We run tote-handling services in customers' warehouses, and we build and maintain our own equipment.
We need a wheeled robot with a humanoid upper body to take over lifting between conveyors, benches and shelves.

1. Quantity: 30 a year. Build cost aim: EUR 65,000 each, tooling included.
2. It carries 600 x 400 mm Euro totes of 30 kg gross, level, by their hand holes. These are at least 95 mm wide and 25 mm high, with a rim up to 15 mm thick.
3. It takes totes that stand in front of its base, with hand holes 0.75 to 1.2 m above the floor, and can set them down to its left or right without turning the base.
4. It drives at 0.9 m/s or more on dry indoor concrete, with ramps up to 1 in 25, and turns on the spot in narrow aisles.
5. Base footprint: at most 600 x 950 mm. Height while travelling: at most 1.9 m.
6. Mass without a tote: at most 210 kg, for customers' lifts and mezzanines.
7. It works for 3 hours on a charge and docks at our 48 V chargers. Their two level contact blades, 90 mm wide and 5 mm thick, lie 51 and 75 mm above the floor.
8. People work beside it. It needs a stop button and detection of people all round, with safety functions to PL d of ISO 13849-1. A power cut must not drop the load, and staff must be able to free the robot afterwards.
9. Our technicians change the battery or any one joint drive on site with hand tools.
10. The maker has turning, milling, sheet metal, welding, printing and paint in house or nearby, and suppliers for castings, forgings, mouldings, extrusions, gears, motors and electronics.

# The design

## What a 30 kg tote asks

The load is 300 N, or 150 N for each arm. A base 816 mm long ends 408 mm ahead of its middle, and half a tote adds 200 mm, so the hands work 620 mm ahead of the wheels. That distance sets the leg, the drives and the base.

## Getting the shoulders over the tote

| Choice | Taken | Rejected, and why |
|---|---|---|
| Lift | Folding leg: ankle, knee, hip | Telescopic column over the wheels. Its arms would have to span √(620² + 131²) = 634 mm, and each shoulder would carry 150 × 0.62 = 93 N m. The leg brings the shoulders forward: 150 × 0.448 = 67 N m in the low pick |
| Leg drives | Two modules an axis, left and right | One central module would need a larger size for the ankle alone |
| Hands | Fixed hooks | Fingers add drives and cost, and must grip to hold |
| Driven wheels | Two in the middle, four castors | Driven wheels at the front castor line: the tail would sweep about 0.71 m instead of 0.42 m |

The ankle lies 170 mm behind the wheels and 253 mm up. Shin and thigh are 405 and 372 mm, the arm 283 + 301 = 584 mm. With ankle, knee and hip at 70, 118 and 70° and the torso pitched 7°, the shoulders are 1.11 m high and 172 mm ahead of the wheels. A hand hole at 0.75 m is then 539 mm from the shoulder to the wrist. At 60, 80 and 35° a hole at 1.2 m takes 442 mm. The hook's lip lies 88 mm below the wrist.

Waist yaw turns ±90° for side placing. Waist roll levels the load.

## Staying upright

The battery, the electrics and two 12 mm steel plates lie in the base, which is an estimated 85 kg. With the front castors trailing inward, the tipping line is 300 − 18 = 282 mm ahead. The tote tips with 300 × (0.620 − 0.282) = 101 N m; the base alone resists with 85 × 9.81 × 0.282 = 235 N m. The sprung wheels take some of this back. I estimate 190 N m in hand forward and 100 N m sideways, still to be tested.

At a ramp's foot or crest the middle wheels must move about 300/25/2 = 6 mm. Sprung arms give 14 mm down and 9 mm up. Each wheel bears about 265 N, so stopping 213 kg at 1 m/s² needs friction of 213/530 = 0.40, or 297/530 = 0.56 on the way down a ramp. The arms lead from pivots behind the wheels, so braking from forward travel presses the wheels down. In reverse it lifts them: down a ramp that needs 148/(265 − 148 × 52/118) = 0.74, so the stop must be gentler there or the springs stronger.

## Torque at each axis

The tote alone, at its worst working place:

| Axis | Needs, N m | Rated / peak, N m |
|---|---|---|
| Ankle | 300 × 0.79 = 237 | 480 / 1,200 |
| Knee | 300 × 0.44 = 132 | 356 / 918 |
| Hip | 300 × 0.69 = 207 | 356 / 918 |
| Waist roll | 300 × 0.48 = 144 | 178 / 459 |
| Torso pitch | 300 × 0.59 = 177 | 178 / 459 |
| Shoulder pitch | 150 × 0.584 = 88 | 87 / 204 |
| Shoulder roll | 150 × 0.066 = 10 | 87 / 204 |
| Arm twist, elbow | 150 × 0.30 = 45 | 59 / 107 |
| Forearm twist | 150 × 0.109 = 16 | 33 / 70 |
| Wrist pitch | 150 × 0.088 = 13 | 33 / 70 |
| Wrist yaw | 150 × 0.065 = 10 | 10 / 28 |
| Wheel, braking on a ramp | 297 × 0.07 / 2 = 10 | 20 / 50 |

Waist yaw (178 N m) mainly turns inertia, and the neck only the head. The robot's own weight comes on top. It brings the ankle to about its rating, waist roll to about 200 N m, and torso and shoulder pitch to an estimated 1.3 to 1.4 times theirs, for the seconds of a pick. For travel the tote is drawn in to 270 mm.

## One joint module, six sizes

All 25 modules, on 22 joints, use one construction: strain-wave gear, crossed roller output bearing, frameless motor, brake, two encoders and a driver board round a hollow shaft. The cost aim decides this, since it spreads fixtures, spares and training over 750 modules a year. An ankle motor gives 2.4 × 160 × 0.65 = 250 N m against 240 rated. Its brake could hold 6.2 × 160 = 1,000 N m without power, more than the 600 N m that the driver allows.

The waist's roll and yaw modules carry the whole upper body on one bearing each, so these have 70 x 100 x 13 bearings: an estimated 8.6 kN against 27.7 kN static. Wrist pitch is driven by a 1:1 belt over 88 mm, which keeps its module out of the hook's way.

## Links, covers and how they are made

| Family | Material | Process | Reason |
|---|---|---|---|
| Chassis and top plates, castor bridges | S235 | laser, drill | low ballast; takes threads |
| Shin and thigh plates, beams, torso bar and plates | 6061-T6 | mill; torso plates laser-cut | deep sections, modest stress |
| Foot lugs, waist and arm brackets, hooks | 7075-T6 | mill | thin walls round the modules |
| Covers | PA12 | powder print, paint | curved shells without moulds |
| Visor | clear resin | print, polish, lacquer | must pass infrared |
| Deck | 5052-H32 | laser | light to lift off |
| Housings, shafts | 6061-T6, C45 | turn, grind | bearing seats |

At 30 robots a year, patterns and moulds for dozens of shapes would not be repaid; the cost aim rules them out. Milling asks for inside radii that a cutter can reach, and printing for long covers to be split.

A shin plate is 94 mm wide at its waist. With its pocket, the section modulus there is about 17,800 mm³, so a module's 600 N m peak gives 34 MPa.

## Power, stopping and cables

The 48 V, 30 Ah pack holds 1,440 Wh, or 3.2 hours at 450 W. Reducers, motors, brakes, bearings, castors, hub motors, scanners, cameras and computers are bought.

One scanner looks forward and two stand on opposite corners. A stop ramps the drives down and closes the brakes; after 1.2 s the contactors and the brake supply drop out. A hold-to-run button then frees the wheels' brakes, or that of one chosen joint, with the drives dead. A joint's driver first shorts its motor, since the joint would otherwise fall freely. How fast it then sinks under full load is still to be tested, and until then a freed joint must be taken to drop what it carries (next steps, 3).

With a flat battery no brake could be released. A socket below the main switch, 62 mm above the floor, therefore takes a portable 48 V pack. Diodes in the power unit pass up to 10 A from it to brake release, joint controllers, safety controller and computers, and keep it off the drives.

Cables run from module to module. They pass through the hollow shafts at hip, neck yaw, shoulder pitch and the arm's two twist axes, and in loops round the other joints. One 430 mm loop behind the waist serves its three axes, which take 400 mm at their extremes.

## Building and servicing it

1. Build and test the modules.
2. Fit castors, wheels, posts and battery to the chassis plate, then top plate, electrics tray, skirt and deck.
3. Bolt on feet and shins, then thighs and pelvis. Shims fill each cross member's gap, so that it does not strain the output bearings.
4. Add waist, torso, head and bench-built arms. Fit cables and covers at each stage: the knee hoods must go on before the thigh plates.

The deck lifts off its magnets. With the skirt's end off, the battery slides out to the rear and the tray to the front. Each module leaves its link by screws, and its cable unplugs there.

For a leg or waist drive, a hand-wound 250 kg hoist on a folding gantry holds the body above, which without a tote is at most 183 − 85 = 98 kg. With the chest and back shells off, two 30 mm slings hang from a spreader bar over the head and pass round the shoulders' gear housings, which offer 34 mm.

## Check against the brief

- Volume: no moulds are needed, but the shop hours for 750 modules a year are still to be worked out. Cost: not costed, to be summed from quotes before release; the common module, fixed hooks, milled links and printed covers serve it.
- Tote, 30 kg: hook lips 84 mm wide and 15 mm high fit the holes, with 21 mm for the rim. They keep it level while its centre of mass is within 84/2 = 42 mm of their middle; its real offset must be asked. The short overloads and motor heating are to be worked out for a shift and tested.
- Heights 0.75 and 1.2 m: met by geometry, at 539 and 442 of the arm's 584 mm. Side placing: reach met (the tote clears the base from 255 + 200 = 455 mm, and 480 mm takes √(480² + 131² + 272²) = 567 mm of arm at the lower height, with the shoulders 1.11 m up), stability to be tested.
- Speed: 14.3 rad/s × 0.07 m = 1.0 m/s against 0.9, met. Ramps: wheel travel met, grip to be tested. Turning on the spot: the middle wheels allow it, but a tote drawn in to 270 mm sweeps 2 × √(470² + 300²) = 1,115 mm, so the aisles' width must be asked.
- Footprint: 510 x 819 mm over the main switch, of 600 x 950, met. The arms are wider, about 0.83 m when empty and more round a tote, so they set the aisle.
- Height: 1,694 mm folded, of 1,900, met. The straight leg gives 1,927 mm, so the robot must travel folded.
- Mass: 183 kg estimated, of 210, met; to be weighed.
- Three hours: 3.2 by estimate with a new pack, to be tested, but 1,440 × 0.8/450 = 2.6 once it has aged to 80%: missed, so it needs about 36 Ah. Charger heights: matched, but the slots leave each blade only 1.5 mm above and below. Uneven floors and castor wear can use that up, so the slots must be taller or flared; docking is then to be tested.
- PL d and detection all round: missed so far. The equipment chosen is still to be validated, and its scanners see only what stands between about 0.14 and 0.2 m above the floor (step 1). The only stop button lies 0.17 m above the floor, under the tote, where a standing person can't reach it safely (step 2). Holding without power and release: provided, to be tested (step 3); with a flat battery the portable pack feeds the release.
- Service with hand tools: met for battery, neck and arms. For a leg or waist drive the body above must also be propped or hoisted, so hand tools alone miss the target there (step 5); whether you allow a hoist is still to be asked.

Weak spots: the ankle can give 1,200 N m but the robot tips at about 885, and with the front castors trailing inward at about 480 + 190 = 670, so the controller must bar far-forward poses (step 4). It must also bar the hook from the wrist shell, and the waist from the deck when the knee is fully folded over an upright shin.

Next steps. The model that follows has nothing yet of 1, 2 and 4; 1 to 4 and the changes and sums still open above hold up its release, and 5 the first robot's use:

1. PL d sensors on the torso that see people all round at the height of arms and tote; type to be chosen, then tested with its own arms, a tote and a bench in view.
2. A second stop button on the back shell, within a standing person's reach. Room for its lead and the sensors' through waist and leg is to be checked.
3. A test of each freed joint at full load: how fast it sinks on its shorted motor.
4. A safety controller that reads the joint angles and stops the robot, or a joint whose brake is released, short of tipping, to PL d; it may cost more.
5. A trial of the hoist: whether the body hangs steadily enough over an open leg or waist drive for the new module to be screwed in.

design.py (build123d, millimetres) builds the pieces and their assembly, and ends with product, the parts list, where each made piece names the folder of its shop programs. Part 1 of 6:

FILE: design.py
"""Wheeled heavy-duty humanoid: folding leg, three-axis waist, two seven-axis arms with tote hooks."""

import math
from bisect import bisect
from collections import defaultdict
from functools import cache
from itertools import accumulate
from typing import NamedTuple

from build123d import *


# ---------------------------------------------------------------- skeleton
# Each link has its own frame: x to the robot's left, -y forward, z along the link.
ANKLE_Y, ANKLE_Z = 170, 253
SHIN, THIGH = 405, 372
ANKLE_POSE, KNEE_POSE = 47, 91
HIP_POSE = KNEE_POSE - ANKLE_POSE
WAIST_Y, ROLL_Z = -10, 117  # from the hip
ROLL_FACE, YAW_FACE = 72, 49  # output faces, from the waist's centre
TORSO_Z, PITCH_Z, PITCH_FACE = 61, 68, 50  # the torso's frame and its pitch axis above the yaw output; the pitch output
SHOULDER_X, SHOULDER_Z = 234, 297
ARM_POSE, ELBOW_POSE = 12, 44
UPPER_ARM, FOREARM = 283, 301
NECK_Y, NECK_Z, HEAD_Z = 15, 373, 139
LEG_FACE, ANKLE_FACE = 125, 141  # output faces of the knee's and hip's modules, and of the ankle's longer ones
SHOULDER_FACE, ARM_ROLL_FACE, TWIST_FACE = 64, 52, 160  # from the shoulder's centre
ELBOW_FACE, FORE_TWIST_FACE, BELT_MOTOR_FACE = 38, 168, 44
HOOK_FACE, HEAD_FACE = 36, 36

# ---------------------------------------------------------------- fits and fasteners
WALL = 2.5  # printed covers
LEAD, EASE = 0.5, 0.5  # lead-in chamfers, and the edge radius of bought rings
SLIP, PRESS, BUSH_PRESS, RACE_PRESS, BOND = 0.04, 0.03, 0.04, 0.02, 0.06  # on the diameter; PRESS is on ground seats
K5, DOWEL_FIT, SHIM = 0.006, 0.02, 0.5  # a bearing's shaft seat; a dowel's press or play; the leg's shims
PITCH = {2: 0.4, 2.5: 0.45, 3: 0.5, 4: 0.7, 5: 0.8, 6: 1, 8: 1.25, 10: 1.5}
CLEAR = {2: 2.4, 2.5: 2.9, 3: 3.4, 4: 4.5, 5: 5.5, 6: 6.6, 8: 9, 10: 11}
HEAD = {2: 3.8, 2.5: 4.5, 3: 5.5, 4: 7, 5: 8.5, 6: 10, 8: 13, 10: 16}
SINK = {2: 4.4, 2.5: 5.2, 3: 6.2, 4: 7.8, 5: 9.5, 6: 11, 8: 15, 10: 18}
KEY = {2: 1.5, 2.5: 2, 3: 2.5, 4: 3, 5: 4, 6: 5, 8: 6, 10: 8}
LENGTHS = (4, 5, 6, 8, 10, 12, 14, 16, 18, 20, 22, 25, 28, 30, 35, 40, 45, 50, 55, 60, 70)
COVER_SCREW, COUNTERSINK = 3, 1.12  # a countersink's radius, over the screw's diameter
MAGNET, PEG, PEG_PLAY, PEG_ROOM = (8, 3), 12, 0.3, 1.6  # covers that lift off stand on pegs, with a pair of magnets in each
CLIP_CABLE, CLIP_R, CLIP_SCREW, CLIP_LEG, CLIP_HOLE, SLEEVE = 6, 5.3, 5, 1.8, 11.5, 6  # cable clips, and the rubber sleeves in the bores


# ---------------------------------------------------------------- joint modules
class Module(NamedTuple):
    """One size of joint module. Its frame: the output face on z = 0, looking up; the motor below."""

    size: int  # of the strain wave gear
    ratio: int
    rated: int
    peak: int
    speed: int
    d: int  # gear housing
    length: int
    pcd: int
    screw: float
    nose_d: int  # pilot round the crossed roller bearing
    nose: int
    out_d: int
    out_pcd: int
    out_screw: int
    pilot: int  # recess in the output
    bore: int  # for cables
    body_d: int  # motor housing
    flange: int
    stator_d: int
    stack: int
    winding: float
    gap_d: int
    rotor_bore: int
    torque: float
    bearing: tuple
    brake: int
    coil: int  # the brake's watts while it opens
    board_d: int
    post_pcd: int
    cup: float = 0  # the flexspline's length, where it begins inside the nose
    teeth: int = 8  # width of the gear's teeth
    nest: float = 0  # how far the rear bearing reaches in under the winding
    discs: int = 1  # of the brake
    kind: str = ""  # S is slim, and W has the wide output bearing

    @property
    def tag(self):
        return f"{self.size}{self.kind}"

    @property
    def wide(self):
        return self.kind == "W"

    @property
    def heavy(self):
        """The ankle's size: its cup is wider than its motor, and twelve screws pass through both to the link."""
        return self.size == 40

    @property
    def spigot_d(self):
        """Where the motor housing centres in the gear's ring."""
        return HEAVY_SPIGOT if self.heavy else self.body_d

    @property
    def seat(self):
        return -OUTPUT_PROUD - self.nose

    @property
    def back(self):
        return self.seat - self.length

    @property
    def mouth(self):
        return self.back + SPIGOT + 0.2

    @property
    def root(self):
        """The closed end of the flexspline's cup."""
        return self.mouth + self.cup if self.cup else self.seat - 0.6

    @property
    def shield(self):
        return self.back + SHIELD_GAP

    @property
    def wave(self):
        """Where the wave generator's hub begins, ahead of the front bearing and its lip."""
        return self.shield + self.bearing[2] + LIP + SHIELD_GAP

    @property
    def ring_d(self):
        return ENCODER[self.board_d][0]

    @property
    def stack_top(self):
        return self.back - self.winding

    @property
    def stack_bottom(self):
        return self.stack_top - self.stack

    @property
    def wall(self):
        return self.stack_bottom - self.winding - 1

    @property
    def race(self):
        """The shoulder of the rear bearing."""
        return self.wall - 1 + self.nest

    @property
    def tail(self):
        return self.race - self.bearing[2]

    @property
    def board(self):
        return self.tail - self.brake - STANDOFF

    @property
    def end(self):
        return self.board - BOARD - BOARD_ROOM - END_WALL

    @property
    def dowel(self):
        return self.out_screw - 1

    @property
    def rear_dowel(self):
        """How far the ring's dowel stands out behind the housing's flange: only the arm's sizes are also held from there."""
        return self.screw if self.size in (17, 20, 25) else 0

    @property
    def keeper(self):
        """The three screws between motor and gear: in the sizes that a link holds from behind, they are smaller and countersunk."""
        return {17: 2.5, 20: 2.5, 25: 3}.get(self.size, self.screw)

    @property
    def wire(self):
        """Outside of a phase lead: 0.5 mm2 for the small motors, 1.5 mm2 for the large."""
        return WIRE if self.board_d < 60 else 1.9


OUTPUT_PROUD, SPIGOT, BOLTS, RING_DOWEL = 1, 2, 6, 15
DOWEL_ROOM = 0.2  # round a gear ring's dowel, which only sets its angle: the pilot centres it and the screws hold it
STANDOFF, POST_SCREW, BOARD, BOARD_ROOM, END_WALL = 5, 2.5, 1.6, 5.4, 1.5
AIR_GAP, HUB_DEPTH, SHIELD_GAP, LIP, FLOAT = 0.5, 8, 0.5, 1, 0.3  # the rear bearing locates the rotor; the front one floats
SHIELD_STEP, STACK_PLAY, BOSS_WALL = 0.6, 0.6, 3  # the end shield's shoulder; room for a long lamination stack; the wall round a nested bearing
TUBE_SEAL = {9: (13, 3), 11: (17, 4), 18: (24, 3)}  # by the output tube's diameter: outside and width of its lip seal
BRAKE_HUB, SPLINES, SPLINE = 5, 6, (0.8, 1.7, 3)  # a spline's root and tip over the bearing's seat, and its width
DISC_PITCH, DISC_HOLD = 2.4, 1.3  # the leg's brakes have two discs with a floating plate between them; each disc holds 1.3 times the motor's rated torque
# Each encoder is a steel-backed ring with two nonius tracks of 32 and 31 pole pairs on its face, 0.4 over its own chip on one side of the board.
# Poles of 1.28 or 1.5 mm fade to a ten-thousandth in the 4.4 mm to the other chip. By board: the ring's diameter, the chip's radius and the pole.
ENCODER = {49: (29, 11.24, 1.28), 70: (34.5, 13.48, 1.5)}
# A ring slides on its shaft or tube, 0.8 either way. With the board in place it is set on a 0.4 feeler, and locked by its set screw.
RING_THICK, RING_GAP, RING_HUB, RING_WALL, RING_SCREW, RING_SCREW_Z = 1.2, 1.4, 4.4, 2.5, 2, 2.5
STUD, BRAKE_FOOT, LEAD_HOLE, BOARD_HOLE, END_SINK, PLUG_WINDOW, ROOT_R = 6, 2, 4.5, 2.7, 3, {49: 26, 70: 34}, 9
PHASE_PADS, PHASE_ANGLES = {49: (15.8, 9.3, 1.6), 70: (20.8, 12.2, 2.15)}, (71, 191, 311)  # x, y and hole of a motor lead's pad
BRAKE_PADS, SENSOR_PADS, WIRE = {49: (-4.5, -21.1), 70: (-22.2, 14.7)}, {49: (-1.1, 21.8), 70: (-20.5, 7.3)}, 1.3
LEAD_ROUND, LEAD_NOTCH, SENSOR_WIRE = {49: 22.6, 70: 25}, 14, 0.8
M14 = Module(14, 100, 10, 28, 180, 56, 20, 50, 2.5, 42, 6, 34, 26, 3, 18, 7, 44, 3, 40, 12, 3, 27, 20, 0.16, (15, 21, 4), 7, 5, 49, 37)
M17 = Module(17, 120, 33, 70, 180, 66, 23, 59, 3, 50, 7, 42, 32, 4, 22, 9, 53, 4, 50, 14, 3.5, 35, 26, 0.42, (17, 23, 4), 9, 6, 49, 37)
M20 = Module(20, 120, 59, 107, 150, 76, 26, 69, 3, 60, 8, 50, 40, 4, 28, 9, 63, 4, 60, 14, 4, 43, 33, 0.72, (17, 26, 5), 9, 8, 49, 37)
M25 = Module(25, 160, 87, 204, 140, 92, 29, 84, 4, 73, 10, 62, 50, 5, 36, 16, 76, 5, 70, 18, 4, 51, 40, 1.25, (25, 37, 7), 9, 11, 70, 60)
# Size 32 has the long cup set of the catalogue, in its high-torque form: circular spline 110, cup 37.8 from boss to mouth, teeth 14 wide.
M32 = Module(32, 160, 178, 459, 75, 120, 32, 109, 5, 96, 20, 84, 68, 8, 48, 16, 92, 6, 85, 20, 4, 63, 51, 2.1, (25, 37, 7), 13, 14, 70, 60, 37.8, 14, 4, 2)
M32S = M32._replace(kind="S", d=110, length=39, pcd=100, nose_d=88, nose=13, out_d=76, out_pcd=62, out_screw=6, body_d=90, flange=5, brake=9, discs=1, nest=3.5)  # torso pitch
# Waist roll and yaw carry the upper body on one bearing each, with the raceway and rollers of a 70 x 100 x 13 crossed roller bearing (C0 27.7 kN on an 84 circle).
# The rated pick tilts it with 330 N m, or 8.6 kN. Its ring has a flange, which is screwed to the link from behind through flutes in the gear and the motor.
M32W = M32S._replace(kind="W", length=38, nose_d=100 - SLIP, nose=14, out_d=84)
FLANGE_D, FLANGE, FLANGE_PCD, FLANGE_BOLTS, FLUTE = 118, 24, 109, 12, 10
# The ankle has two of size 40: the catalogue's cup, 45.6 long with teeth 17 wide, which bears 294 N m rated and 647 at repeated peak. Its circular spline is cut
# in the steel housing itself, 125 across and 25 wide. At 65% efficiency the motor's 2.4 N m give 250 N m, and its 6.7 at peak 697; the driver limits that to 600.
M40 = Module(40, 160, 240, 600, 75, 125, 25, 116, 5, 107.9, 36, 84, 66, 8, 48, 16, 92, 6, 85, 23, 5, 63, 51, 2.4, (25, 37, 7), 15, 16, 70, 60, 45.6, 17, 4, 2)
HEAVY_SPIGOT, HEAVY_BOLTS = 106, 12
OUT_THREAD = 12  # the deepest thread in an output flange

# ---------------------------------------------------------------- base
BASE_X, BASE_Y, BASE_BOW, BASE_CORNER = 255, 408, 480, 35
SKIRT_Z, RIM_Z, SKIRT_WALL, SKIRT_EDGE, RIM_LAP = 23, 165, 3, 7, 10
SKIRT_SPLIT, SKIRT_TILT = (188, 223), 42  # eight segments, of which the sides lie aslant in the printer
DECK_X, DECK_Y, DECK_CORNER, DECK = 212, 380, 80, 3
DECK_Z = RIM_Z + DECK
SLIT_X, SLIT_Z, SLIT, PANE, PANE_LAP = 151, 146, 7, 1, 3
PANE_R, PANE_ANGLE = BASE_BOW - SKIRT_WALL - 0.2, 19
CHARGE_X, CHARGE_Z, CHARGE_SLOT = 52, (51, 75), 8
DIMPLE_W, DIMPLE_Z, DIMPLE = 150, 94, 2
SCOOP_Y, SCOOP_TOP, SCOOP_SIDE, SCOOP = 220, 131, 102, 8
SIDE_SCREW_Y, END_SCREW_X, BROW_SCREW_Z, STAY_Y, STAY_SCREW_Z = 120, 81, 156, 251, (46, 97)
STAY, STAY_SHIFT, STAY_BOLTS = (14, 30, 70), 10, [(0, -10), (0, 2)]  # set back from the castor
WELL_X, WELL_Y, WELL_DEPTH, STOP_Y, STOP_HOLE = 45, (-218, -100), 21, -178, 22.3
WELL_WALL, WELL_FLOOR, WELL_TAB, WELL_SCREWS, RELEASE_ANGLE = 3, 4, (40, -56), [(-25, -78), (25, -78)], 7
DECK_MAGNETS = {True: [(-170, -280), (170, -280), (-180, 150), (180, 150)], False: [(-180, 195), (180, 195), (0, 350)]}  # front and rear
PANEL_THREAD, PANEL_NUT = 12, 3  # M22 x 1
SCANNER_AT, SCANNER_D, SCANNER_H, SCANNER_LUGS = (222, -320), 34, 38, (54, 37)  # the circle of the two screws beside it, and their angle
SCANNER_BODY, SCANNER_EARS = 48, [(-30, 0), (0, 30)]
FOOT_X, FOOT_W, FOOT_L, FOOT, LUG_SOLE, GUSSET = 95, 116, 216, 14, 7, (10, 22)
FOOT_BOLTS = [(x, y) for x in (-44, 44) for y in (-92, -61, 92)]
FOOT_CABLE, FOOT_CABLE_D, LUG_BOLTS_Y, LUG_HALF, LUG_TOE = (-30, 0), 20, (-45, -15, 15, 45), 60, 78
FOOT_DOWEL, FOOT_DOWELS, LUG_DOWEL, LUG_DOWELS_Y = (8, 20), [(0, -80), (0, 80)], (6, 16), (-30, 30)
FOOT_DOWEL_SLOT, LUG_BORE, ANKLE_TURN = 12, 108, 45
CHASSIS_Z, CHASSIS, CHASSIS_INSET = 24, 12, 13
FLOOR_Z = CHASSIS_Z + CHASSIS
TOP_PLATE, TOP_WINDOWS = 12, [(-80, 80, -318, -90, 10), (-70, 70, -50, 40, 20)]  # over the tray's plugs and the battery's
# Under each end of the top plate two stays reach out, and the skirt's rim is screwed down on them beneath the deck's edge
RIM_STAY, RIM_STAY_GAP, RIM_STAY_BOLTS, RIM_STAY_BOLT, RIM_SCREW_X, RIM_SINK = 3, 8, [(45, 350), (136, 330)], 5, (60, 140), 5
RIM_STAY_BACK = [(28, 420), (28, 340), (62, 340), (80, 354), (114, 354), (122, 318), (150, 318), (165, 345), (165, 420)]
CEILING_Z = RIM_Z - TOP_PLATE
POST_D, POSTS = 30, [(s * x, y) for s in (1, -1) for x, y in ((112, -62), (112, 122), (97, 335), (97, -335))]
POST_EDGE, POST_BOLT, POST_THREAD = 1, 10, 22
WHEEL_D, WHEEL_W, WHEEL_X, AXLE_PCD, AXLE_D = 140, 44, 216, 30, 18
# The swing arms lead: their pivots lie low behind the wheels, so braking presses the wheels down. A wheel drops 14 mm and rises 9.
SWING_X, SWING_PIVOT, PIVOT_Z, SWING_TAIL, SWING_RANGE, PIVOT_D = (166, 192), 118, 52, -78, (-7, 4.5), 12
SPRING_D, SPRING_WIRE, SPRING_COILS, SPRING_FREE, SPRING_Z, PEG_D = 22, 2.4, 18, 138, 70, 15
PIVOT_BLOCK, PIVOT_BUSH, PIVOT_PLAY, PEG_TIP, PEG_SCREW = (60, (-24, 27), 30), (9, 20, 1), 0.4, (4, 14), 5
# The castors stand as far out in the corners as they can swivel, each under a bridge on three spacers.
CASTOR_AT, CASTOR_D, CASTOR_W, CASTOR_H, CASTOR_TRAIL, CASTOR_ROOM = (195, 300), 65, 30, 86, 18, 110
CASTOR_PLATE, CASTOR_HOLES = (68, 58, 7), (54, 44)
BRIDGE, BRIDGE_BOLT, BRIDGE_BOLTS, BRIDGE_EAR, BRIDGE_NOSE, SPACER_D = 10, 8, [(-40, 53), (-58, -34), (8, -66)], 12, (25, 15, 27), 20
CASTOR_TOP = CASTOR_H + BRIDGE
FOOT_SLEEVE = (15, 30)
TRAY, TRAY_X, TRAY_Y, TRAY_SCREW, TRAY_GUIDE, GUIDE_D, GUIDE_H = 5, 80, (-389, -100), (70, -308), (62, -106), 5, 6
TRAY_Z = FLOOR_Z + TRAY
RANGER_Y, RANGER_Z, RANGER_POSTS = -350, TRAY_Z + 70, 30
# Boxed electrics: width, length, height and grams. Two ears carry each
UNITS = {"Battery": (154, 400, 95, 11000), "Power unit": (136, 74, 48, 1100), "Base computer": (136, 96, 45, 900), "Wheel driver": (56, 90, 30, 260),
         "Safety controller": (70, 100, 34, 320), "Braking resistor": (40, 120, 22, 280), "Charging contact": (110, 14, 48, 180),
         "Chest computer": (120, 110, 36, 950), "Inertial sensor": (28, 28, 12, 25)}
EAR, EAR_THICK, UNIT_SCREW, BATTERY_SOCKET = 11, 3, 4, (52, 78, 38, 17)  # the socket's x, height, width and thickness

# ---------------------------------------------------------------- leg
# Side outlines are belts round discs (y, z, radius); a negative radius is a hollow.
SHIN_SIDE = [(0, 0, 66), (51, 115, 40), (132, 275, -80), (0, SHIN, 66)]
SHIN_HALF = [(168, -80), (168, 95, 150), (127.5, 285, 150), (127.5, 480)]
SHIN_WINDOW = [(28, 116, 8), (47, 148, 20), (47, 500)]
SHIN_SPLIT, SHIN_TILT = 345, 50  # the covers are parted, and lie aslant in the printer
FOOT_SLOT_X, FOOT_SLOT_Z = (60, 127), (50, -14)
THIGH_SIDE = [(0, 0, 74), (75, 175, -60), (0, THIGH, 68), (-8, 293, 80), (-124.5, 8, 9), (-103.5, -30, 9)]
THIGH_HALF = [(173, -90), (173, 91, 12), (109, 167, 12), (109, 500)]
THIGH_WINDOW = [(34, 168, 10), (50, 186, 15), (50, 500)]
THIGH_SPLIT, KNEE_SLOT_X, KNEE_SLOT_FRONT, KNEE_SLOT_BACK = 172, (45, 131), -82, 144
HIP_BOSS_X, HIP_BOSS_R, HIP_FLARE_R, HIP_CORE_R, HIP_CORE_SHIFT = 128, 67, 102, 53, (2.5, -3)
LEG_EDGE = 4
ANKLE_CAP_D, KNEE_CAP_D, CAP_H, CAP_MOUTH, CAP_BARB = 128, 142, 17, 64, 0.4
CAP_FINGER, SHIN_RIBS, SHIN_RIB = (2.4, 24), (48, 108), (100, 14, 3)
CAP_SCREW_PCD, LEG_HUB_R, LEG_PLATE, LEG_STANDOFF = 88, 50, 16, 4
SHIN_WAIST, SHIN_CRANK, SHIN_POCKETS = (132, 275, -85), (102, 175), [(190, 255), (267, 332)]
ANKLE_CRANK, BEAM_RECESS = (57, 112), (29, 11)  # where the shin plate steps out past the ankle gear's nose, and the recess there for the beam's screws
THIGH_PLATE = [(0, 0, LEG_HUB_R), (65, 170, -65), (0, THIGH, 61), (-22, 200, 58), (-36, 100, 48)]
THIGH_RAIL_X, THIGH_CRANK, THIGH_STEPS, HIP_NECK = (90, 105), [(-120, 23), (80, 176)], (118, 143), (69, 113)
THIGH_POCKET = [(-62, 178, 9), (-14, 178, 9), (14, 292, 9), (-54, 292, 9)]
BEAM, BEAM_BOLT, SHIN_BEAM, THIGH_BEAM, BEAM_CLIP = (60, 34), 18, (0, 83), (-46, 130), (66, 11)
BEAM_DOWEL, CHEEK_DOWEL, DOWEL_DEPTH, PELVIS_SHIM = (8, 28), (6, 24), 12, 49
PELVIS_Z, PELVIS, PELVIS_BAY, PELVIS_RECESS, CHEEK = 88, 20, (65, -59), (114, 7), 14
# The roll mount's two ears lie on bosses of the pelvis plate, in rebates that carry its weight and centre it. Each has two rows of screws
BOSS_OUT, BOSS_LONG, BOSS_Z, REBATE, REBATE_RELIEF = 106, 30, (62, 122), 3, 11
ROLL_MOUNT, ROLL_MOUNT_BOLTS, ROLL_MOUNT_ROWS, EAR_TOP, EAR_ROOT, EAR_BLEND = 24, (75, 96), (72, 112), 130, 56, (96, 191, -61)
PELVIS_HALF = [(90, -75, 6), (LEG_FACE + LEG_STANDOFF - SHIM, -52), (LEG_FACE + LEG_STANDOFF - SHIM, WAIST_Y + ROLL_FACE + OUTPUT_PROUD + REBATE)]
CHEEK_BOLTS_Y, PELVIS_BOLT, HIP_COVER_SCREWS = (-39, -13, 13, 39), 10, [(0, -44), (0, 70)]
ROLL_COVER_R, ROLL_VENTS, ROLL_VENT = 49, 36, 3.5
HIP_COVER_X, HIP_COVER_R, HIP_COVER_TOP = (131, 175), 72, 121
WAIST_RING_R, WAIST_NECK_R, WAIST_DRUM_R, WAIST_SINK = 59, 45, 49, 6.5
RIB_Y, RIB_DROP, RIB_END = (44, 62), 15, 48  # the waist ring's two ribs

# ---------------------------------------------------------------- torso and head
# Chest sections: z, then x and y of the front corner, the cheek and the side, then the back's depth.
CHEST = [
    (-22, 66, -82, 76, -66, 88, -34, 70),
    (15, 72, -94, 108, -76, 126, -36, 88),
    (57, 78, -103, 134, -79, 151, -36, 100),
    (108, 92, -105, 123, -70, 149, -32, 104),
    (200, 94, -110, 124, -71, 148, -32, 108),
    (262, 108, -112, 148, -73, 161, -40, 108),
    (335, 110, -94, 150, -62, 162, -36, 98),
    (378, 104, -62, 136, -42, 148, -22, 78),
    (400, 84, -26, 104, -18, 112, -8, 52),
]
CHEST_CREASE, CHEST_SEAM = 14, 57
CHEST_SCOOP_AT, CHEST_SCOOP_TURN = (99, -93), 53  # the hollow in each side: its floor's front edge, and its angle to the front
CHEST_SCOOP, CHEST_SCOOP_MOUTH, CHEST_SCOOP_DEEP = (0, 130, 112, 198), (-40, 130, 8, 310), 40
NOTCH_X, NOTCH_R = 57, 12
BOSS_D, BOSS_X = 124, 169
PLATE_OUTLINE = [(70, 212, 14), (112, 345, 30), (128, 410)]
PLATE_PROUD = [(200, 16), (300, 11), (375, 5), (410, 2)]
COLLAR_OUTLINE = [(62, 346, 12), (84, 385, 20), (88, 420)]
NECK_HOLE_D = 124
CHEST_SCREW_Y, CHEST_SCREW_Z = 20, 73
FRAME_Y, FRAME, FRAME_Z, FRAME_BAR, FRAME_BAR_X = 50, 6, 66, 18, 138
FRAME_HALF = [(68, FRAME_Z, 4), (68, 150, 20), (127, 240, 20), (127, 348, 6), (88, NECK_Z - OUTPUT_PROUD, 6)]
FRAME_WINDOWS = [(-40, 40, 100, 205), (-92, 92, 250, 338)]
FRAME_BOLTS_X, RING_PLATE, RING_BOLT, NECK_PLATE, NECK_BOLT_X = (-38, 0, 38), 12, 40, (80, 10), 30
FRAME_DOWEL, FRAME_DOWEL_X, RING_DOWEL_Z = (5, 12), 19, 24
LUG, LUG_FLANGE, TORSO_LUG = 12, (36, 16), [(0, PITCH_Z - TORSO_Z, 40), (42, FRAME_Z - 16, 0), (42, FRAME_Z, 0), (-42, FRAME_Z, 0), (-42, FRAME_Z - 16, 0)]
LUG_BOLTS = [(6, -32), (6, -11), (6, 11), (6, 32), (28, -33), (28, 33)]
SHELL_SCREWS, PEGS, FLANK_SCREWS, COLLAR_SCREWS = (45, 232), [(-45, 262), (45, 262), (-45, 315), (45, 315)], [(100, -16), (100, 16)], [(-22, -31), (22, -31)]
COMPUTER_Z, PEG_SEAT_Y, VENTS, VENT = 160, -90, range(124, 200, 12), (48, 4)
# Smooth rows: z, half width, front, back, fullness.
SKULL = [(-68, 58, -108, 30, 3), (-50, 65, -117, 45, 3), (0, 72, -124, 72, 3.2), (55, 76, -126, 96, 3.2), (105, 75, -121, 99, 3.2),
         (127, 70, -111, 93, 3), (143, 58, -93, 75, 2.8), (153, 40, -67, 47, 2.5), (158, 14, -30, 10, 2.2)]
JAW_LINE = [(-150, -70), (-85, -63, 40), (-10, -41, 25), (10, -5, 20), (25, 34, 15), (62, 60, 15), (130, 70)]
VISOR_LINE = [(-150, -52), (-100, -46, 60), (-42, -27, 22), (-28, 15, 60), (-12, 110, 12), (130, 130)]
BROW_LINE = [(-12, 104), (-110, 156)]
NECK_ROWS = [(9, 52, -53, 55, 2.2), (39, 51, -52, 56, 2.2), (56, 52, -60, 57, 2.3), (72, 54, -82, 58, 2.4), (90, 55, -90, 58, 2.5), (139, 56, -88, 60, 2.6), (196, 57, -80, 66, 2.8)]
NECK_TOP = [(-120, 84), (-45, 98), (33, 106, 8), (36, 186, 8), (90, 192)]
NECK_SEAM = (26, 1, 0.7)  # the seam up each side: place, width and depth
NECK_PAD, NECK_TAIL, SLEEVE_SCREWS = 9, 34, [(-28, -10), (-28, 10)]
HEAD_PLATE, BRIDGE_Z, HEAD_BOLTS_Y, EYE, CROWN_PEGS = 8, 95, (-56, -40, -24), (90, 25, 25), [(0, -40), (-30, 14), (30, 14)]

# ---------------------------------------------------------------- arm
SHOULDER_R, SHOULDER_HALF, SHOULDER_CAP_R, ARM_SEAM, SEAM_GAP = 54, 79, 46, 143, 3
SHOULDER_ROWS = [(-ARM_SEAM, 50, -50, 50, 2), (-120, 50.5, -54, 55, 2.2), (-90, 51, -61, 63, 2.5), (-55, 52, -70, 72, 3), (-25, 52.5, -73, 74, 3.2), (0, 52, -73, 74, 3.2)]
SHOULDER_FLAT, SHOULDER_LIP = 49, (51.5, 7)  # the facet down each flank, and the radius and height of the flared rim
SHOULDER_SLOT_Y, SHOULDER_SLOT_IN, SHOULDER_SLOT_OUT = (-35, 53), -74, -16
ARM_ROWS = [(-UPPER_ARM, 42, -38, 38, 3.4), (-250, 42.5, -40, 40, 3.2), (-215, 44.5, -43, 43, 2.6), (-180, 47, -47, 47, 2.15), (-ARM_SEAM - SEAM_GAP, 49, -49, 49, 2)]
ELBOW_R, ELBOW_HALF, ELBOW_WINDOW = 42.5, 40.5, (29, -228)
ARM_SCREW_Y, SHOULDER_SCREW_Z, ARM_SCREW_Z = 11, (-116, -95), (-173, -197)
FORE_ROWS = [(-166, 38, -38, 38, 2), (-130, 41.5, -40, 40, 2.2), (-95, 47, -41, 41, 2.6), (-60, 53, -40, 40, 3.4), (-30, 54, -39, 39, 4), (0, 53, -38, 38, 4)]
FORK_R, FORK_HALF, FORK_CAP_R, FORK_GAP, FORK_TOP, FORK_BOTTOM = 40, 57, 36, 41.8, -96, -50
FORK_FLAT_R, FORE_SCREW_Y, FORE_SCREW_Z = 72, 6, (-86, -101)
WRIST_Z, WRIST_HALF, WRIST_INNER, WRIST_SHELL_X, WRIST_PAD_HALF, WRIST_CORNER = (-252, -169), 38, -43.5, 30, 24, 24
WRIST_CHIN = [(-4, -244.3), (7, WRIST_Z[0])]  # room for the hook
BOX_X, BOX_END, BOX_EDGE = (36, 68), -339, 5
LID_HALF, LID_Z, LID, LID_SCREWS = 27, (-330, -182), 5, [(-15, -252), (15, -252)]
BELT_CENTRES, BELT_TEETH, BELT_PITCH, BELT_X, BELT_BACK, BELT_FLANGE = 88, 22, 8, (51, 63), 2.2, 1.5
WRIST_BEARING, CLAMP_D, CLAMP_PCD, CLAMP = (30, 55, 10), (49, 69), 62, 2
HOOK_SIDE = [(23, -36), (23, -44), (-55, -44, 16), (-55, 88, 5.5), (-76, 88, 5.5), (-76, 81), (-82, 81), (-82, 96, 3), (-44, 96, 8), (-44, -36, 8.5)]
HOOK_HALF = [(17, 0), (17, 54, 14), (42, 70, 8), (42, 110)]
HOOK_RING_D, HOOK_RING_H, HOOK_RECESS_D = 46, 15, 34
HOOK_RIM_HOLES, HOOK_FLUTE = (12, 2.7, 4), (9, -24, 52, 2)  # count, diameter and depth; half width, ends and depth
CAMERA_X, CAMERA_W, CAMERA_H, CAMERA_EYE, CAMERA_LEAD_X = (-100, -48), 24, 15, 28, -58.5
CAMERA_ARM, CAMERA_ARM_THICK, CAMERA_ARM_FOOT, CAMERA_ARM_BOLT = 6, 8, 5, 9.5
ANGLE_PAD = {32: 12, 25: 10, 20: 12, 17: 7, 14: 6}  # thickness of a bracket on the output of each size
YOKE_RING, YOKE_HALF, YOKE_WEB, YOKE_PAD = 32, 41, 26, 14
YOKE_SIDE = [(52, 40), (66, 40), (66, -52, 40), (52, -89, 30), (41, -121), (-50, -121), (-50, -89), (34, -89, 5.5), (36, -66, 8), (52, -53, 12)]
ARM_WEB_X, ARM_WEB_Y, ARM_WEB_END = (26, 37), 20, -205
FORE_WEB_Y, FORE_TAPER, FORE_FLAT_X, FORE_HUB, FORE_RING = 14, -80, 40, (42, 49, 26), 11
FORE_PLAN = [(42, 30), (49, 30), (49, -54), (46, -73), (40, -77, 4.5), (40, -106), (35, -121, 5), (35, -133), (-35, -133), (-35, -121, 5), (-40, -106), (-40, -76),
             (-28, -76), (-28, -122, 4.5), (28, -122, 4.5), (28, -76), (42, -48, 10)]
BELT_TAKE_UP, SLOT_FLOOR, SLOT_NUT, CAM_D, CAM_H, CAM_SCREW = 0.8, 3.5, 5.7, 12, 5.5, 4
WRIST_PAD_X, PULLEY_PCD, PULLEY_SCREW, PULLEY_DOWEL, WRIST_PILOT = (29, 35), 20, 4, (5, 20), 3


# ================================================================ sketching and features
UP, UNDER = (Align.CENTER, Align.CENTER, Align.MIN), Rot(180, 0, 0)
ADD, CUT, COMMON = Mode.ADD, Mode.SUBTRACT, Mode.INTERSECT
FAR = 900


def across(axis, at=0):
    """The sketch plane square to an axis: (y, z) across x, (x, z) across y, (x, y) across z."""
    return {"x": Plane.YZ.offset(at), "y": Plane.XZ.offset(-at), "z": Plane.XY.offset(at)}[axis]


def facing(origin, z, x=None):
    """A frame at origin whose z looks along the given way."""
    return Location(Plane(origin, x_dir=x or ((0, 1, 0) if z[0] else (1, 0, 0)), z_dir=z))


def circle_of(pcd, count=BOLTS, start=0):
    return [(pcd / 2 * math.cos(a), pcd / 2 * math.sin(a)) for a in (math.radians(start + k * 360 / count) for k in range(count))]


def both_sides(half):
    """A symmetric outline from its right half."""
    return [*half, *[(-p[0], *p[1:]) for p in reversed(half)]]


def belt(discs, inset=0):
    """The face inside a belt that runs anticlockwise round discs (u, v, radius)."""
    discs = [(Vector(u, v), r - inset) for u, v, r in discs]
    runs = [math.atan2((b - a).Y, (b - a).X) + math.asin((p - q) / (b - a).length) for (a, p), (b, q) in zip(discs, discs[1:] + discs[:1])]
    edges = []
    for k, (centre, r) in enumerate(discs):
        def rim(angle, centre=centre, r=r):
            return centre + Vector(math.sin(angle), -math.cos(angle)) * r
        turn = (runs[k] - runs[k - 1]) % math.tau - (math.tau if r < 0 else 0)
        if r:
            edges.append(Edge.make_three_point_arc(rim(runs[k - 1]), rim(runs[k - 1] + turn / 2), rim(runs[k])))
        edges.append(Edge.make_line(rim(runs[k]), rim(runs[k], *discs[(k + 1) % len(discs)])))
    return Face(Wire(edges))


def outline(points, inset=0):
    """The face inside a polygon of corners (u, v) or (u, v, radius)."""
    if sum(a[0] * b[1] - a[1] * b[0] for a, b in zip(points, points[1:] + points[:1])) < 0:
        points = points[::-1]
    discs = []
    for before, here, after in zip(points[-1:] + points, points, points[1:] + points[:1]):
        a, b = (Vector(*here[:2]) - Vector(*before[:2])).normalized(), (Vector(*after[:2]) - Vector(*here[:2])).normalized()
        way = math.copysign(1, a.cross(b).Z)
        r = way * max(here[2] - way * inset, 0.5) if len(here) > 2 else 0
        centre = Vector(*here[:2]) + Vector(-a.Y - b.Y, a.X + b.X) * ((r + inset) / (1 + a.dot(b)))
        discs.append((centre.X, centre.Y, r))
    return belt(discs)


def rectangle(u0, u1, v0, v1, r=0, inset=0):
    return outline([(u, v, r) if r else (u, v) for u, v in ((u0, v0), (u1, v0), (u1, v1), (u0, v1))], inset)


def disc(d, u=0, v=0):
    return Face(Wire.make_circle(d / 2, Plane((u, v, 0))))


def prism(sketch, axis, start=-FAR, end=FAR, mode=ADD):
    """Extrudes one sketch or several along an axis, from start to end."""
    faces = [across(axis, start) * f for s in (sketch if isinstance(sketch, list) else [sketch]) for f in s.faces()]
    return extrude(faces, amount=end - start, dir=[axis == a for a in "xyz"], mode=mode)


def spin(section, places=(Location(),), mode=ADD):
    """Revolves a section of corners (radius, z) about the z axis of each place."""
    solid = Solid.revolve(Plane.XZ * outline(section), 360, Axis.Z)
    return add([place * solid for place in places], mode=mode)


def tube(bore, d, z0, z1):
    return [(bore / 2, z0), (d / 2, z0), (d / 2, z1), (bore / 2, z1)]


def eased(section, *corners):
    """A section with the given corners rounded, to clear a turning tool's radius."""
    return [(*p, EASE) if k in corners else p for k, p in enumerate(section)]


def drill(places, d, depth, sink=0, sunk=0):
    """Holes down from each place, with a counterbore of diameter sink, sunk deep."""
    mouth = [(d / 2, -sunk), (sink / 2, -sunk), (sink / 2, 0)] if sink else [(d / 2, 0)]
    spin([(0, 0), (0, -depth), (d / 2, -depth), *mouth], places, CUT)


def clearance(places, m, depth, sunk=0):
    drill(places, CLEAR[m], depth, SINK[m] if sunk else 0, sunk)


def tapped(places, m, depth=None):
    """Blind threads, two and a half diameters deep unless told, and a pitch more for the tap's lead, with the tap drill's run-out."""
    depth, core = (depth or 2.5 * m) + PITCH[m], (m - PITCH[m]) / 2
    floor = depth + 2 * PITCH[m]
    spin([(0, 0), (0, -floor - 0.6 * core), (core, -floor), (core, -depth), (m / 2, -depth), (m / 2, 0)], places, CUT)


def dowel_holes(places, d, depth):
    """Blind reamed holes that end in the drill's point."""
    spin([(0, 0), (0, -depth - 0.3 * d), (d / 2, -depth), (d / 2, 0)], places, CUT)


def on(frame, points, z=0):
    return [frame * Pos(u, v, z) for u, v in points]


def lifted(at, by):
    return [p * Pos(0, 0, by) for p in at]


def smooth(rows, count):
    """Rows at even steps on curves through the given ones, without overshoot."""
    steps = [math.hypot(b[0] - a[0], max(abs(v - u) for u, v in zip(a[1:], b[1:]))) for a, b in zip(rows, rows[1:])]
    rates = [[(v - u) / h for u, v in zip(a, b)] for a, b, h in zip(rows, rows[1:], steps)]
    slopes = [rates[0], *([2 * p * q / (p + q) if p * q > 0 else 0 for p, q in zip(a, b)] for a, b in zip(rates, rates[1:])), rates[-1]]
    out = []
    for i in range(count):
        s, k = i * sum(steps) / (count - 1), 0
        while k < len(steps) - 1 and s > steps[k]:
            s, k = s - steps[k], k + 1
        t, h = s / steps[k], steps[k]
        out.append([(1 + 2 * t) * (1 - t) ** 2 * a + t * (1 - t) ** 2 * h * p + t * t * (3 - 2 * t) * b + t * t * (t - 1) * h * q
                    for a, b, p, q in zip(rows[k], rows[k + 1], slopes[k], slopes[k + 1])])
    return out


def oval(z, half, front, back, n, spots=24):
    """A closed section: n = 2 is an ellipse, n = 4 nearly square."""
    turns = [math.tau * (k / 480 + 1 / 8) for k in range(481)]
    fine = [Vector(half * math.copysign(abs(math.cos(t)) ** (2 / n), math.cos(t)),
                   (front + back) / 2 + (back - front) / 2 * math.copysign(abs(math.sin(t)) ** (2 / n), math.sin(t)), z) for t in turns]
    run = [0, *accumulate((b - a).length for a, b in zip(fine, fine[1:]))]
    at = [(bisect(run, s := run[-1] * k / spots) - 1, s) for k in range(spots)]
    points = [fine[i] + (fine[i + 1] - fine[i]) * ((s - run[i]) / (run[i + 1] - run[i])) for i, s in at]
    return Wire([Edge.make_spline(points, periodic=True, parameters=list(range(spots + 1)))])


def limb(rows, inset=0, ends=(0, 0), count=9):
    """A smooth body through rows; with an inset, the room inside it. ends moves the first and the last row."""
    out = []
    for k, (z, half, front, back, n) in enumerate(rows):
        a, b = rows[max(k - 1, 0)], rows[min(k + 1, len(rows) - 1)]
        gap = [inset * min(math.hypot(1, (b[i] - a[i]) / (b[0] - a[0])), 2.2) for i in (1, 2, 3)]
        out.append((z + (ends[0] if k == 0 else ends[1] if k == len(rows) - 1 else 0), half - gap[0], front + gap[1], back - gap[2], n))
    return Solid.make_loft([oval(*row) for row in smooth(out, count)])


def keep(x=(-FAR, FAR), y=(-FAR, FAR), z=(-FAR, FAR)):
    """Trims the part to a box."""
    prism(rectangle(*x, *y), "z", *z, mode=COMMON)


def aslant(part, turn):
    """A long cover, built as it lies in the printer."""
    with BuildPart() as laid:
        add(turn * part)
    return laid.part


def mirrored(part):
    with BuildPart() as other:
        add(part)
        mirror(about=Plane.YZ, mode=Mode.REPLACE)
    return other.part


def half_space(side):
    return (0, FAR) if side > 0 else (-FAR, 0)


# ================================================================ the skin: outer bodies, and with an inset the room inside them
def side_edges(part, beyond):
    """The long edges between a leg link's sides and its front and back."""
    def is_side(face):
        return abs(face.normal_at().X) > 0.3 and abs(face.center().X) > beyond
    sides = [e for f in part.faces() if is_side(f) for e in f.edges()]
    return [e for e in sides if sum(e.is_same(o) for o in sides) == 1]


def base_plan(half_x, half_y, corner, inset=0):
    with BuildSketch() as plan:
        Rectangle(2 * (half_x - inset), 2 * FAR)
        for side in (1, -1):
            with Locations((0, side * (BASE_BOW - half_y))):
                Circle(BASE_BOW - inset, mode=COMMON)
        fillet(plan.vertices(), corner - inset)
    return plan.sketch


def arch(half, top, side, inset=0):
    """A side panel's outline: upright ends under a flat arc."""
    with BuildSketch() as panel:
        with BuildLine():
            ThreePointArc((half - inset, side - inset), (0, top - inset), (inset - half, side - inset))
            Polyline((inset - half, side - inset), (inset - half, 0), (half - inset, 0), (half - inset, side - inset))
        make_face()
    return panel.sketch


@cache
def skirt_body(inset=0):
    with BuildPart() as body:
        prism(base_plan(BASE_X, BASE_Y, BASE_CORNER, inset), "z", SKIRT_Z - inset, RIM_Z - inset)
        fillet(body.edges().group_by(Axis.Z)[-1], SKIRT_EDGE - inset)
        for side in (1, -1):  # the scoop: deepest at the middle of its length, running out toward the ends, and open at the hem
            with BuildPart(mode=CUT):
                mouth = across("x", side * (BASE_X + 1 - inset)) * arch(SCOOP_Y, SCOOP_TOP + 2, SCOOP_SIDE + 2).face()
                floor = across("x", side * (BASE_X - SCOOP - inset)) * arch(SCOOP_Y, SCOOP_TOP, SCOOP_SIDE, 2 * SCOOP).face()
                loft([mouth, floor], ruled=True)
                bow = (SCOOP_Y ** 2 + SCOOP ** 2) / (2 * SCOOP)
                prism(disc(2 * bow - 2, side * (BASE_X - SCOOP - inset + bow)), "z", mode=COMMON)
    return body.part


@cache
def shin_body(inset=0):
    with BuildPart() as body:
        prism(belt(SHIN_SIDE, inset), "x")
        prism(outline(both_sides(SHIN_HALF), inset), "y", mode=COMMON)
        prism(outline(both_sides(SHIN_WINDOW), -inset), "y", mode=CUT)
        chamfer(side_edges(body.part, 20), LEG_EDGE - inset / 2)
    return body.part


@cache
def thigh_body(inset=0):
    narrow = THIGH_HALF[-1][0] - inset
    with BuildPart() as body:
        prism(belt(THIGH_SIDE, inset), "x")
        prism(outline(both_sides(THIGH_HALF), inset), "y", mode=COMMON)
        prism(outline(both_sides(THIGH_WINDOW), -inset), "y", mode=CUT)
        chamfer(side_edges(body.part, 30), LEG_EDGE - inset / 2)
        with BuildPart():  # the hip drums flare out of the sides
            top, r = HIP_BOSS_X - inset, HIP_BOSS_R - inset
            flare = [(0, narrow - 6), (HIP_FLARE_R, narrow - 6), (HIP_FLARE_R, narrow - 1), (r, narrow + 7, 11), (r, top), (0, top)]
            spin(flare, [facing((0, 0, THIGH), (s, 0, 0), (0, 0, 1)) for s in (1, -1)])
            prism(belt(THIGH_SIDE, inset + 0.6), "x", mode=COMMON)
        core, half = HIP_CORE_R - inset, THIGH_WINDOW[-1][0] + 5  # the two hip motors meet in a groove; their cover stands back from the waist
        spin([(0, -half), (core, -half), *([] if inset else [(core, -3), (core - 1.2, 0), (core, 3)]), (core, half), (0, half)], [Pos(0, *HIP_CORE_SHIFT) * facing((0, 0, THIGH), (1, 0, 0), (0, 0, 1))])
    return body.part


def chest_section(row, inset):
    z, x0, y0, x1, y1, x2, y2, back = row
    half = [(x0, y0), (x1, y1), (x2, y2), (x2, -y2 * 1.3), (x0, back)]
    return (across("z", z) * outline(both_sides([(*p, CHEST_CREASE) for p in half]), inset)).outer_wire()


@cache
def chest_body(inset=0):
    rows = [list(row) for row in CHEST]
    rows[0][0] -= bool(inset)
    rows[-2][0] -= inset / 2
    rows[-1][0] -= inset
    with BuildPart() as body:
        add(Solid.make_loft([chest_section(row, inset * 1.2) for row in smooth(rows, 22)]))
        floor = Plane(Pos(*CHEST_SCOOP_AT) * Rot(0, 0, CHEST_SCOOP_TURN) * Rot(90, 0, 0)).offset(-1.4 * inset)
        scoop = Solid.make_loft([(floor * rectangle(*CHEST_SCOOP)).outer_wire(), (floor.offset(CHEST_SCOOP_DEEP) * rectangle(*CHEST_SCOOP_MOUTH)).outer_wire()], True)
        add([scoop, scoop.mirror(Plane.YZ)], mode=CUT)
        boss = [(0, 100), (BOSS_D / 2 - inset, 100), (BOSS_D / 2 - inset, BOSS_X - inset, 7 - inset), (0, BOSS_X - inset)]
        spin(boss, [facing((0, 0, SHOULDER_Z), (s, 0, 0), (0, 0, -1)) for s in (1, -1)])
    return body.part


@cache
def breast_body():
    """The chest's front, grown by the breastplate's thickness."""
    def proud(z):
        k = min(max(bisect([p[0] for p in PLATE_PROUD], z), 1), len(PLATE_PROUD) - 1)
        (z0, a), (z1, b) = PLATE_PROUD[k - 1:k + 1]
        return a + (b - a) * (z - z0) / (z1 - z0)
    rows = [(z + 3 * (z > 370), x0 + 3, y0 - proud(z), x1 + 3, y1 - 4, x2 + 3, y2, back + 2) for z, x0, y0, x1, y1, x2, y2, back in CHEST[4:]]
    return Solid.make_loft([chest_section(row, 0) for row in smooth(rows, 12)])


@cache
def skull_body(inset=0):
    rows = [(z - inset * (z > 135) * (z - 125) / 33, *rest) for z, *rest in SKULL]
    return limb(rows, inset, (-bool(inset), 0), 20)


def barrel(r, half, cap_r, slope, inset):
    """Section of a drum with a flat round cap on each end."""
    right = [(cap_r - inset / 2, half - inset), (cap_r + 2 - inset / 2, half - 2 - inset), (r - inset, half - slope - inset / 2, 8 - inset)]
    return [(0, half - inset), *right, *[(p[0], -p[1], *p[2:]) for p in reversed(right)], (0, inset - half)]


@cache
def shoulder_body(inset=0):
    with BuildPart() as body:
        add(limb(SHOULDER_ROWS, inset, (-bool(inset), 0)))
        keep(x=(inset - SHOULDER_FLAT, SHOULDER_FLAT - inset))
        if not inset:
            r, high = SHOULDER_LIP
            spin([(0, -ARM_SEAM), (r, -ARM_SEAM), (r, 1.5 - ARM_SEAM), (r - 3, high - ARM_SEAM), (0, high - ARM_SEAM)], [Rot(0, 0, 10)])
        spin(barrel(SHOULDER_R, SHOULDER_HALF, SHOULDER_CAP_R, 11, inset), [facing((0, 0, 0), (0, 1, 0), (0, 0, 1))])
    return body.part


@cache
def upper_arm_body(inset=0):
    with BuildPart() as body:
        add(limb(ARM_ROWS, inset, (0, bool(inset))))
        drum = rectangle(0, ELBOW_R - inset, inset - ELBOW_HALF, ELBOW_HALF - inset)
        add(facing((0, 0, -UPPER_ARM), (1, 0, 0), (0, 0.6, -0.8)) * Solid.revolve(Plane.XZ * drum, 360, Axis.Z))
        for side in (1, -1):  # flats for the forearm's fork
            prism(disc(2 * (FORK_FLAT_R + inset), 0, -UPPER_ARM), "x", side * (ELBOW_HALF + 0.4 - inset), side * FAR, CUT)
    return body.part


@cache
def forearm_body(inset=0):
    with BuildPart() as body:
        add(limb(FORE_ROWS, inset, (-bool(inset), 0)))
        spin(barrel(FORK_R, FORK_HALF, FORK_CAP_R, 8, inset), [facing((0, 0, 0), (1, 0, 0), (0, 0.6, 0.8))])
    return body.part


# ================================================================ standard parts
@cache
def make_screw(m, length):
    """ISO 4762 socket cap screw."""
    with BuildPart() as screw:
        spin([(0, -length), (0.38 * m, -length), (m / 2, 0.12 * m - length), (m / 2, 0), (HEAD[m] / 2, 0), (HEAD[m] / 2, m), (0, m)])
        with BuildSketch(Plane.XY.offset(m)):
            RegularPolygon(KEY[m] / 2, 6, major_radius=False)
        extrude(amount=-0.55 * m, mode=CUT)
    return screw.part

@cache
def make_flat_screw(m, length):
    """ISO 10642 countersunk socket screw."""
    with BuildPart() as screw:
        spin([(0, -length), (m / 2, -length), (m / 2, m / 2 - COUNTERSINK * m), (COUNTERSINK * m, 0), (0, 0)])
        with BuildSketch():
            RegularPolygon(0.32 * m, 6, major_radius=False)
        extrude(amount=-0.4 * m, mode=CUT)
    return screw.part


@cache
def make_nut(m, flats, high, collar=0):
    """ISO 4032, or with a collar for its nylon ring ISO 7040."""
    with BuildPart() as nut:
        with BuildSketch():
            RegularPolygon(flats / 2, 6, major_radius=False)
            Circle(m / 2, mode=CUT)
        extrude(amount=high)
        if collar:
            spin(tube(m, flats - 2, high, high + collar))
    return nut.part


@cache
def make_dowel(d, length):
    """ISO 2338 dowel pin."""
    with BuildPart() as pin:
        Cylinder(d / 2, length, align=UP)
        chamfer(pin.edges().filter_by(GeomType.CIRCLE), LEAD)
    return pin.part


def countersunk(places, m, depth):
    spin([(0, 0), (0, -depth), (CLEAR[m] / 2, -depth), (CLEAR[m] / 2, CLEAR[m] / 2 - COUNTERSINK * m), (COUNTERSINK * m, 0)], places, CUT)


@cache
def make_ring(bore, d, z0, z1, *corners):
    """A plain ring: a bearing's race, a magnet ring or a spacer."""
    with BuildPart() as ring:
        spin(eased(tube(bore, d, z0, z1), *corners))
    return ring.part


def make_race(size, outer):
    bore, d, width = size
    middle = (bore + d) / 2
    return make_ring(middle + 0.2, d, 0, width, 1, 2) if outer else make_ring(bore, middle - 0.2, 0, width, 0, 3)


@cache
def make_shoulder_screw(d, shoulder, m, thread, head, high):
    """A socket shoulder screw; z = 0 is the shoulder's seat."""
    with BuildPart() as screw:
        spin([(0, -thread), (m / 2, -thread), (m / 2, 0), (d / 2 - 0.02, 0), (d / 2 - 0.02, shoulder), (head / 2, shoulder), (head / 2, shoulder + high), (0, shoulder + high)])
        with BuildSketch(Plane.XY.offset(shoulder + high)):
            RegularPolygon(d / 4, 6, major_radius=False)
        extrude(amount=-0.55 * high, mode=CUT)
    return screw.part


@cache
def make_magnet():
    with BuildPart() as magnet:
        Cylinder(MAGNET[0] / 2, MAGNET[1], align=UP)
        chamfer(magnet.edges().filter_by(GeomType.CIRCLE), 0.15)
    return magnet.part


def pegs(places, body):
    """Pegs from a cover's skin down to each place, with a pocket for a magnet."""
    with BuildPart() as stems:
        spin([(0, 0), (PEG / 2 - 1, 0), (PEG / 2, 1), (PEG / 2, 90), (0, 90)], places)
        add(body, mode=COMMON)
    add(stems.part)
    drill([p * UNDER for p in places], MAGNET[0] + 0.2, MAGNET[1])


def peg_sockets(places, deep):
    """The first socket places the cover, and the second, a slot that points at the first, squares it. The others only leave room."""
    first, second, *others = places
    to_first = (second.inverse() * first).position
    drill(lifted(places, deep), MAGNET[0] + 0.2, deep + MAGNET[1])
    drill(lifted([first], deep), PEG + PEG_PLAY, deep)
    drill(lifted(others, deep), PEG + PEG_ROOM, deep)
    with BuildSketch(Plane(second)) as slot:
        SlotOverall(PEG + PEG_ROOM, PEG + PEG_PLAY, rotation=math.degrees(math.atan2(to_first.Y, to_first.X)))
    extrude(slot.sketch, amount=deep, mode=CUT)


@cache
def make_cable_clip():
    """A steel loop with a rubber cushion, drawn closed: the cable runs along y, and the screw is at +x."""
    with BuildPart() as clip:
        prism(disc(2 * CLIP_R, 0, CLIP_R + 0.05), "y", -7.2, 7.2)
        prism(rectangle(0, CLIP_HOLE + 6, -6, 6, 2), "z", 0, CLIP_LEG)
        prism(disc(CLIP_CABLE, 0, CLIP_R), "y", mode=CUT)
        drill([Pos(CLIP_HOLE, 0, CLIP_LEG)], CLIP_SCREW + 0.3, CLIP_LEG)
    return clip.part


def clip_screws(clips):
    return [at * Pos(CLIP_HOLE, 0, 0) for at in clips]


@cache
def make_cable_sleeve(bore, hole, length=SLEEVE):
    """Rubber, a little larger than its hole; the collar lies on z = 0."""
    with BuildPart() as sleeve:
        spin([(bore / 2, -length), (hole / 2 + 0.1, -length), (hole / 2 + 0.1, 0), (hole / 2 + 1.5, 0), (hole / 2 + 1.5, 1), (bore / 2, 1, 0.9)])
    return sleeve.part


@cache
def make_standoff(length):
    with BuildPart() as post:
        with BuildSketch():
            RegularPolygon(2.25, 6, major_radius=False)
        extrude(amount=length)
        prism(disc(POST_SCREW), "z", -STUD, 0)
        drill([Pos(0, 0, length)], POST_SCREW, 6)
    return post.part


# ================================================================ joint module
def pitch_d(m):
    return round(m.size * 2.54, 1)


def motor_of(m):
    """The two kinds of waist module share everything behind the gear but the housing."""
    return M32S if m.wide else m


def out_depth(m):
    return min(2 * m.out_screw, m.nose, OUT_THREAD)


def posts(m):
    return circle_of(m.post_pcd, 3)


def lead_x(m):
    """Where the motor's leads pass to the driver board."""
    return -min(m.post_pcd, m.stator_d - 5) / 2


def ring_bolts(m):
    """Where a link, and behind them the motor housing, is screwed to the gear's ring."""
    return circle_of(m.pcd)


def through_bolts(m):
    if m.heavy:
        return circle_of(m.pcd, HEAVY_BOLTS, 180 / HEAVY_BOLTS)
    return [] if m.wide else circle_of(m.pcd, start=30)


def flange_bolts():
    return circle_of(FLANGE_PCD, FLANGE_BOLTS, 180 / FLANGE_BOLTS)


def ring_dowel(m, hand=1):
    """One dowel passes through the gear's ring: it clocks link and housing, and leaves the torque to the screws. A flanged ring has a second for its link."""
    return circle_of(m.pcd, 1, 60 if m.wide or m.heavy else hand * RING_DOWEL)


def flange_dowel():
    return circle_of(FLANGE_PCD, 1, 180)


def cup_screws(r):
    """Two screws hold a waist module's cover to its housing, just ahead of the rear wall."""
    return [facing((0, s * r, (M32S.wall + M32S.stack_bottom) / 2), (0, s, 0)) for s in (1, -1)]


def out_bolts(m):
    """Six screws; waist and ankle have ten of class 12.9 on a pitch of twelve, which hold 720 and 1350 N m by friction."""
    return [p for k, p in enumerate(circle_of(m.out_pcd, 12)) if (k % 6 if m.kind or m.heavy else k % 2)]


def keeper_depth(m):
    return 2.4 * m.screw


def pin_section(d, low, high):
    return [(0, low), (d / 2 - 0.3, low), (d / 2, low + 0.3), (d / 2, high - 0.3), (d / 2 - 0.3, high), (0, high)]


@cache
def make_gear_ring(m):
    """Circular spline and outer race of the crossed roller bearing."""
    r, teeth, race, under = pitch_d(m) / 2, m.back + SPIGOT + m.teeth, m.out_d / 2 + 0.1, m.seat - FLANGE
    shelf = m.root + (0.6 if race < r else -0.6)
    with BuildPart() as ring:
        spin([(race, -OUTPUT_PROUD), (m.nose_d / 2 - LEAD, -OUTPUT_PROUD), (m.nose_d / 2, -OUTPUT_PROUD - LEAD), (m.nose_d / 2, m.seat), (m.d / 2, m.seat),
              (m.d / 2, m.back), (m.spigot_d / 2, m.back, EASE), (m.spigot_d / 2, m.back + SPIGOT), (r + 0.1, m.back + SPIGOT), (r + 0.1, teeth), (r + 1, teeth),
              (r + 1, shelf), (race, shelf)])
        if m.wide:
            spin(tube(m.nose_d, FLANGE_D, under, m.seat))
            prism([disc(FLUTE, *p) for p in flange_bolts()], "z", m.back, under, CUT)
            clearance(on(Pos(), flange_bolts(), m.seat), m.screw, FLANGE)
            spin(pin_section(m.screw, under + 1, m.seat + m.screw), on(Pos(), flange_dowel()))
        else:
            if not m.heavy:
                drill(on(Pos(), ring_bolts(m), m.seat), m.screw, 3 * m.screw)
            drill(on(Pos(), through_bolts(m), m.seat), CLEAR[m.screw], m.length)
        drill(on(Pos(0, 0, m.back) * UNDER, circle_of(m.pcd, 3)), m.keeper, keeper_depth(m))
        spin(pin_section(m.screw, m.back - m.flange - m.rear_dowel, under if m.wide else m.seat + m.screw), on(Pos(), ring_dowel(m)))
    return ring.part


@cache
def make_gear_output(m):
    """Inner race, output flange with its dowel, and the cup of the flexspline."""
    r, bore, floor = pitch_d(m) / 2, (m.bore + 2 + BOND) / 2, m.root - 0.9
    with BuildPart() as output:
        spin([(bore, -SPIGOT - LIP), (m.bore / 2, -SPIGOT - LIP), (m.bore / 2, -SPIGOT), (m.pilot / 2, -SPIGOT), (m.pilot / 2, 0), (m.out_d / 2 - LEAD, 0), (m.out_d / 2, -LEAD),
              (m.out_d / 2, m.root + 0.1), (r, m.root), (r, m.mouth), (r - 0.8, m.mouth), (r - 0.8, floor), (bore, floor)])
        drill(on(Pos(), out_bolts(m)), m.out_screw, out_depth(m))
        spin([(0, 0), (m.dowel / 2, 0), (m.dowel / 2, 3.5), (m.dowel / 2 - LEAD, 4), (0, 4)], [Pos(m.out_pcd / 2, 0, 0)])
    return output.part


def seal_seat(m):
    return m.wave + HUB_DEPTH + FLOAT


@cache
def make_wave_generator(m):
    """Dished, so that the rotor's front bearing lies in the plane of the teeth. Ahead of the shaft's nose its hub holds the tube's seal."""
    r, z, bore, web = pitch_d(m) / 2 - 0.9, m.back + SPIGOT + 0.5, (m.bearing[0] - 1) / 2, m.wave + 3
    seal_d, seal = TUBE_SEAL[m.bore + 2]
    top, step = seal_seat(m) + seal, [(seal_d / 2, seal_seat(m)), (bore, seal_seat(m))] * (seal_d != 2 * bore)
    with BuildPart() as plug:
        spin([(bore + 0.25, m.wave), (r - 3.5, m.wave), (r - 3.5, z), (r, z), (r, z + m.teeth - 1), (r - 3.5, web), (bore + 2.5, web), (bore + 2.5, top),
              (seal_d / 2 + 0.3, top), (seal_d / 2, top - 0.3), *step, (bore, m.wave + 0.25)])
    return plug.part


@cache
def make_tube_seal(d):
    """Keeps the gear's grease out of the gap round the output tube; its open side looks up, and its lip is drawn as it sits on the tube."""
    (outside, w), r = TUBE_SEAL[d], d / 2
    rim = outside / 2 + 0.05
    with BuildPart() as seal:
        spin([(r + 0.6, 0), (rim - 0.2, 0), (rim, 0.3), (rim, w), (rim - 0.6, w), (rim - 0.6, 0.9), (r + 1.1, 0.9), (r + 0.8, w - 0.3), (r + 0.4, w - 0.3), (r, w - 0.8)])
    return seal.part


@cache
def make_stator(m):
    r, coil = m.stator_d / 2, m.gap_d / 2 + 1
    with BuildPart() as stator:
        spin([(m.gap_d / 2, m.stack_top), (coil, m.stack_top), (coil, m.back), (r - 2.5, m.back), (r - 2.5, m.stack_top), (r, m.stack_top), (r, m.stack_bottom, EASE),
              (r - 2.5, m.stack_bottom), (r - 2.5, m.wall + 1), (coil, m.wall + 1), (coil, m.stack_bottom), (m.gap_d / 2, m.stack_bottom)])
    return stator.part
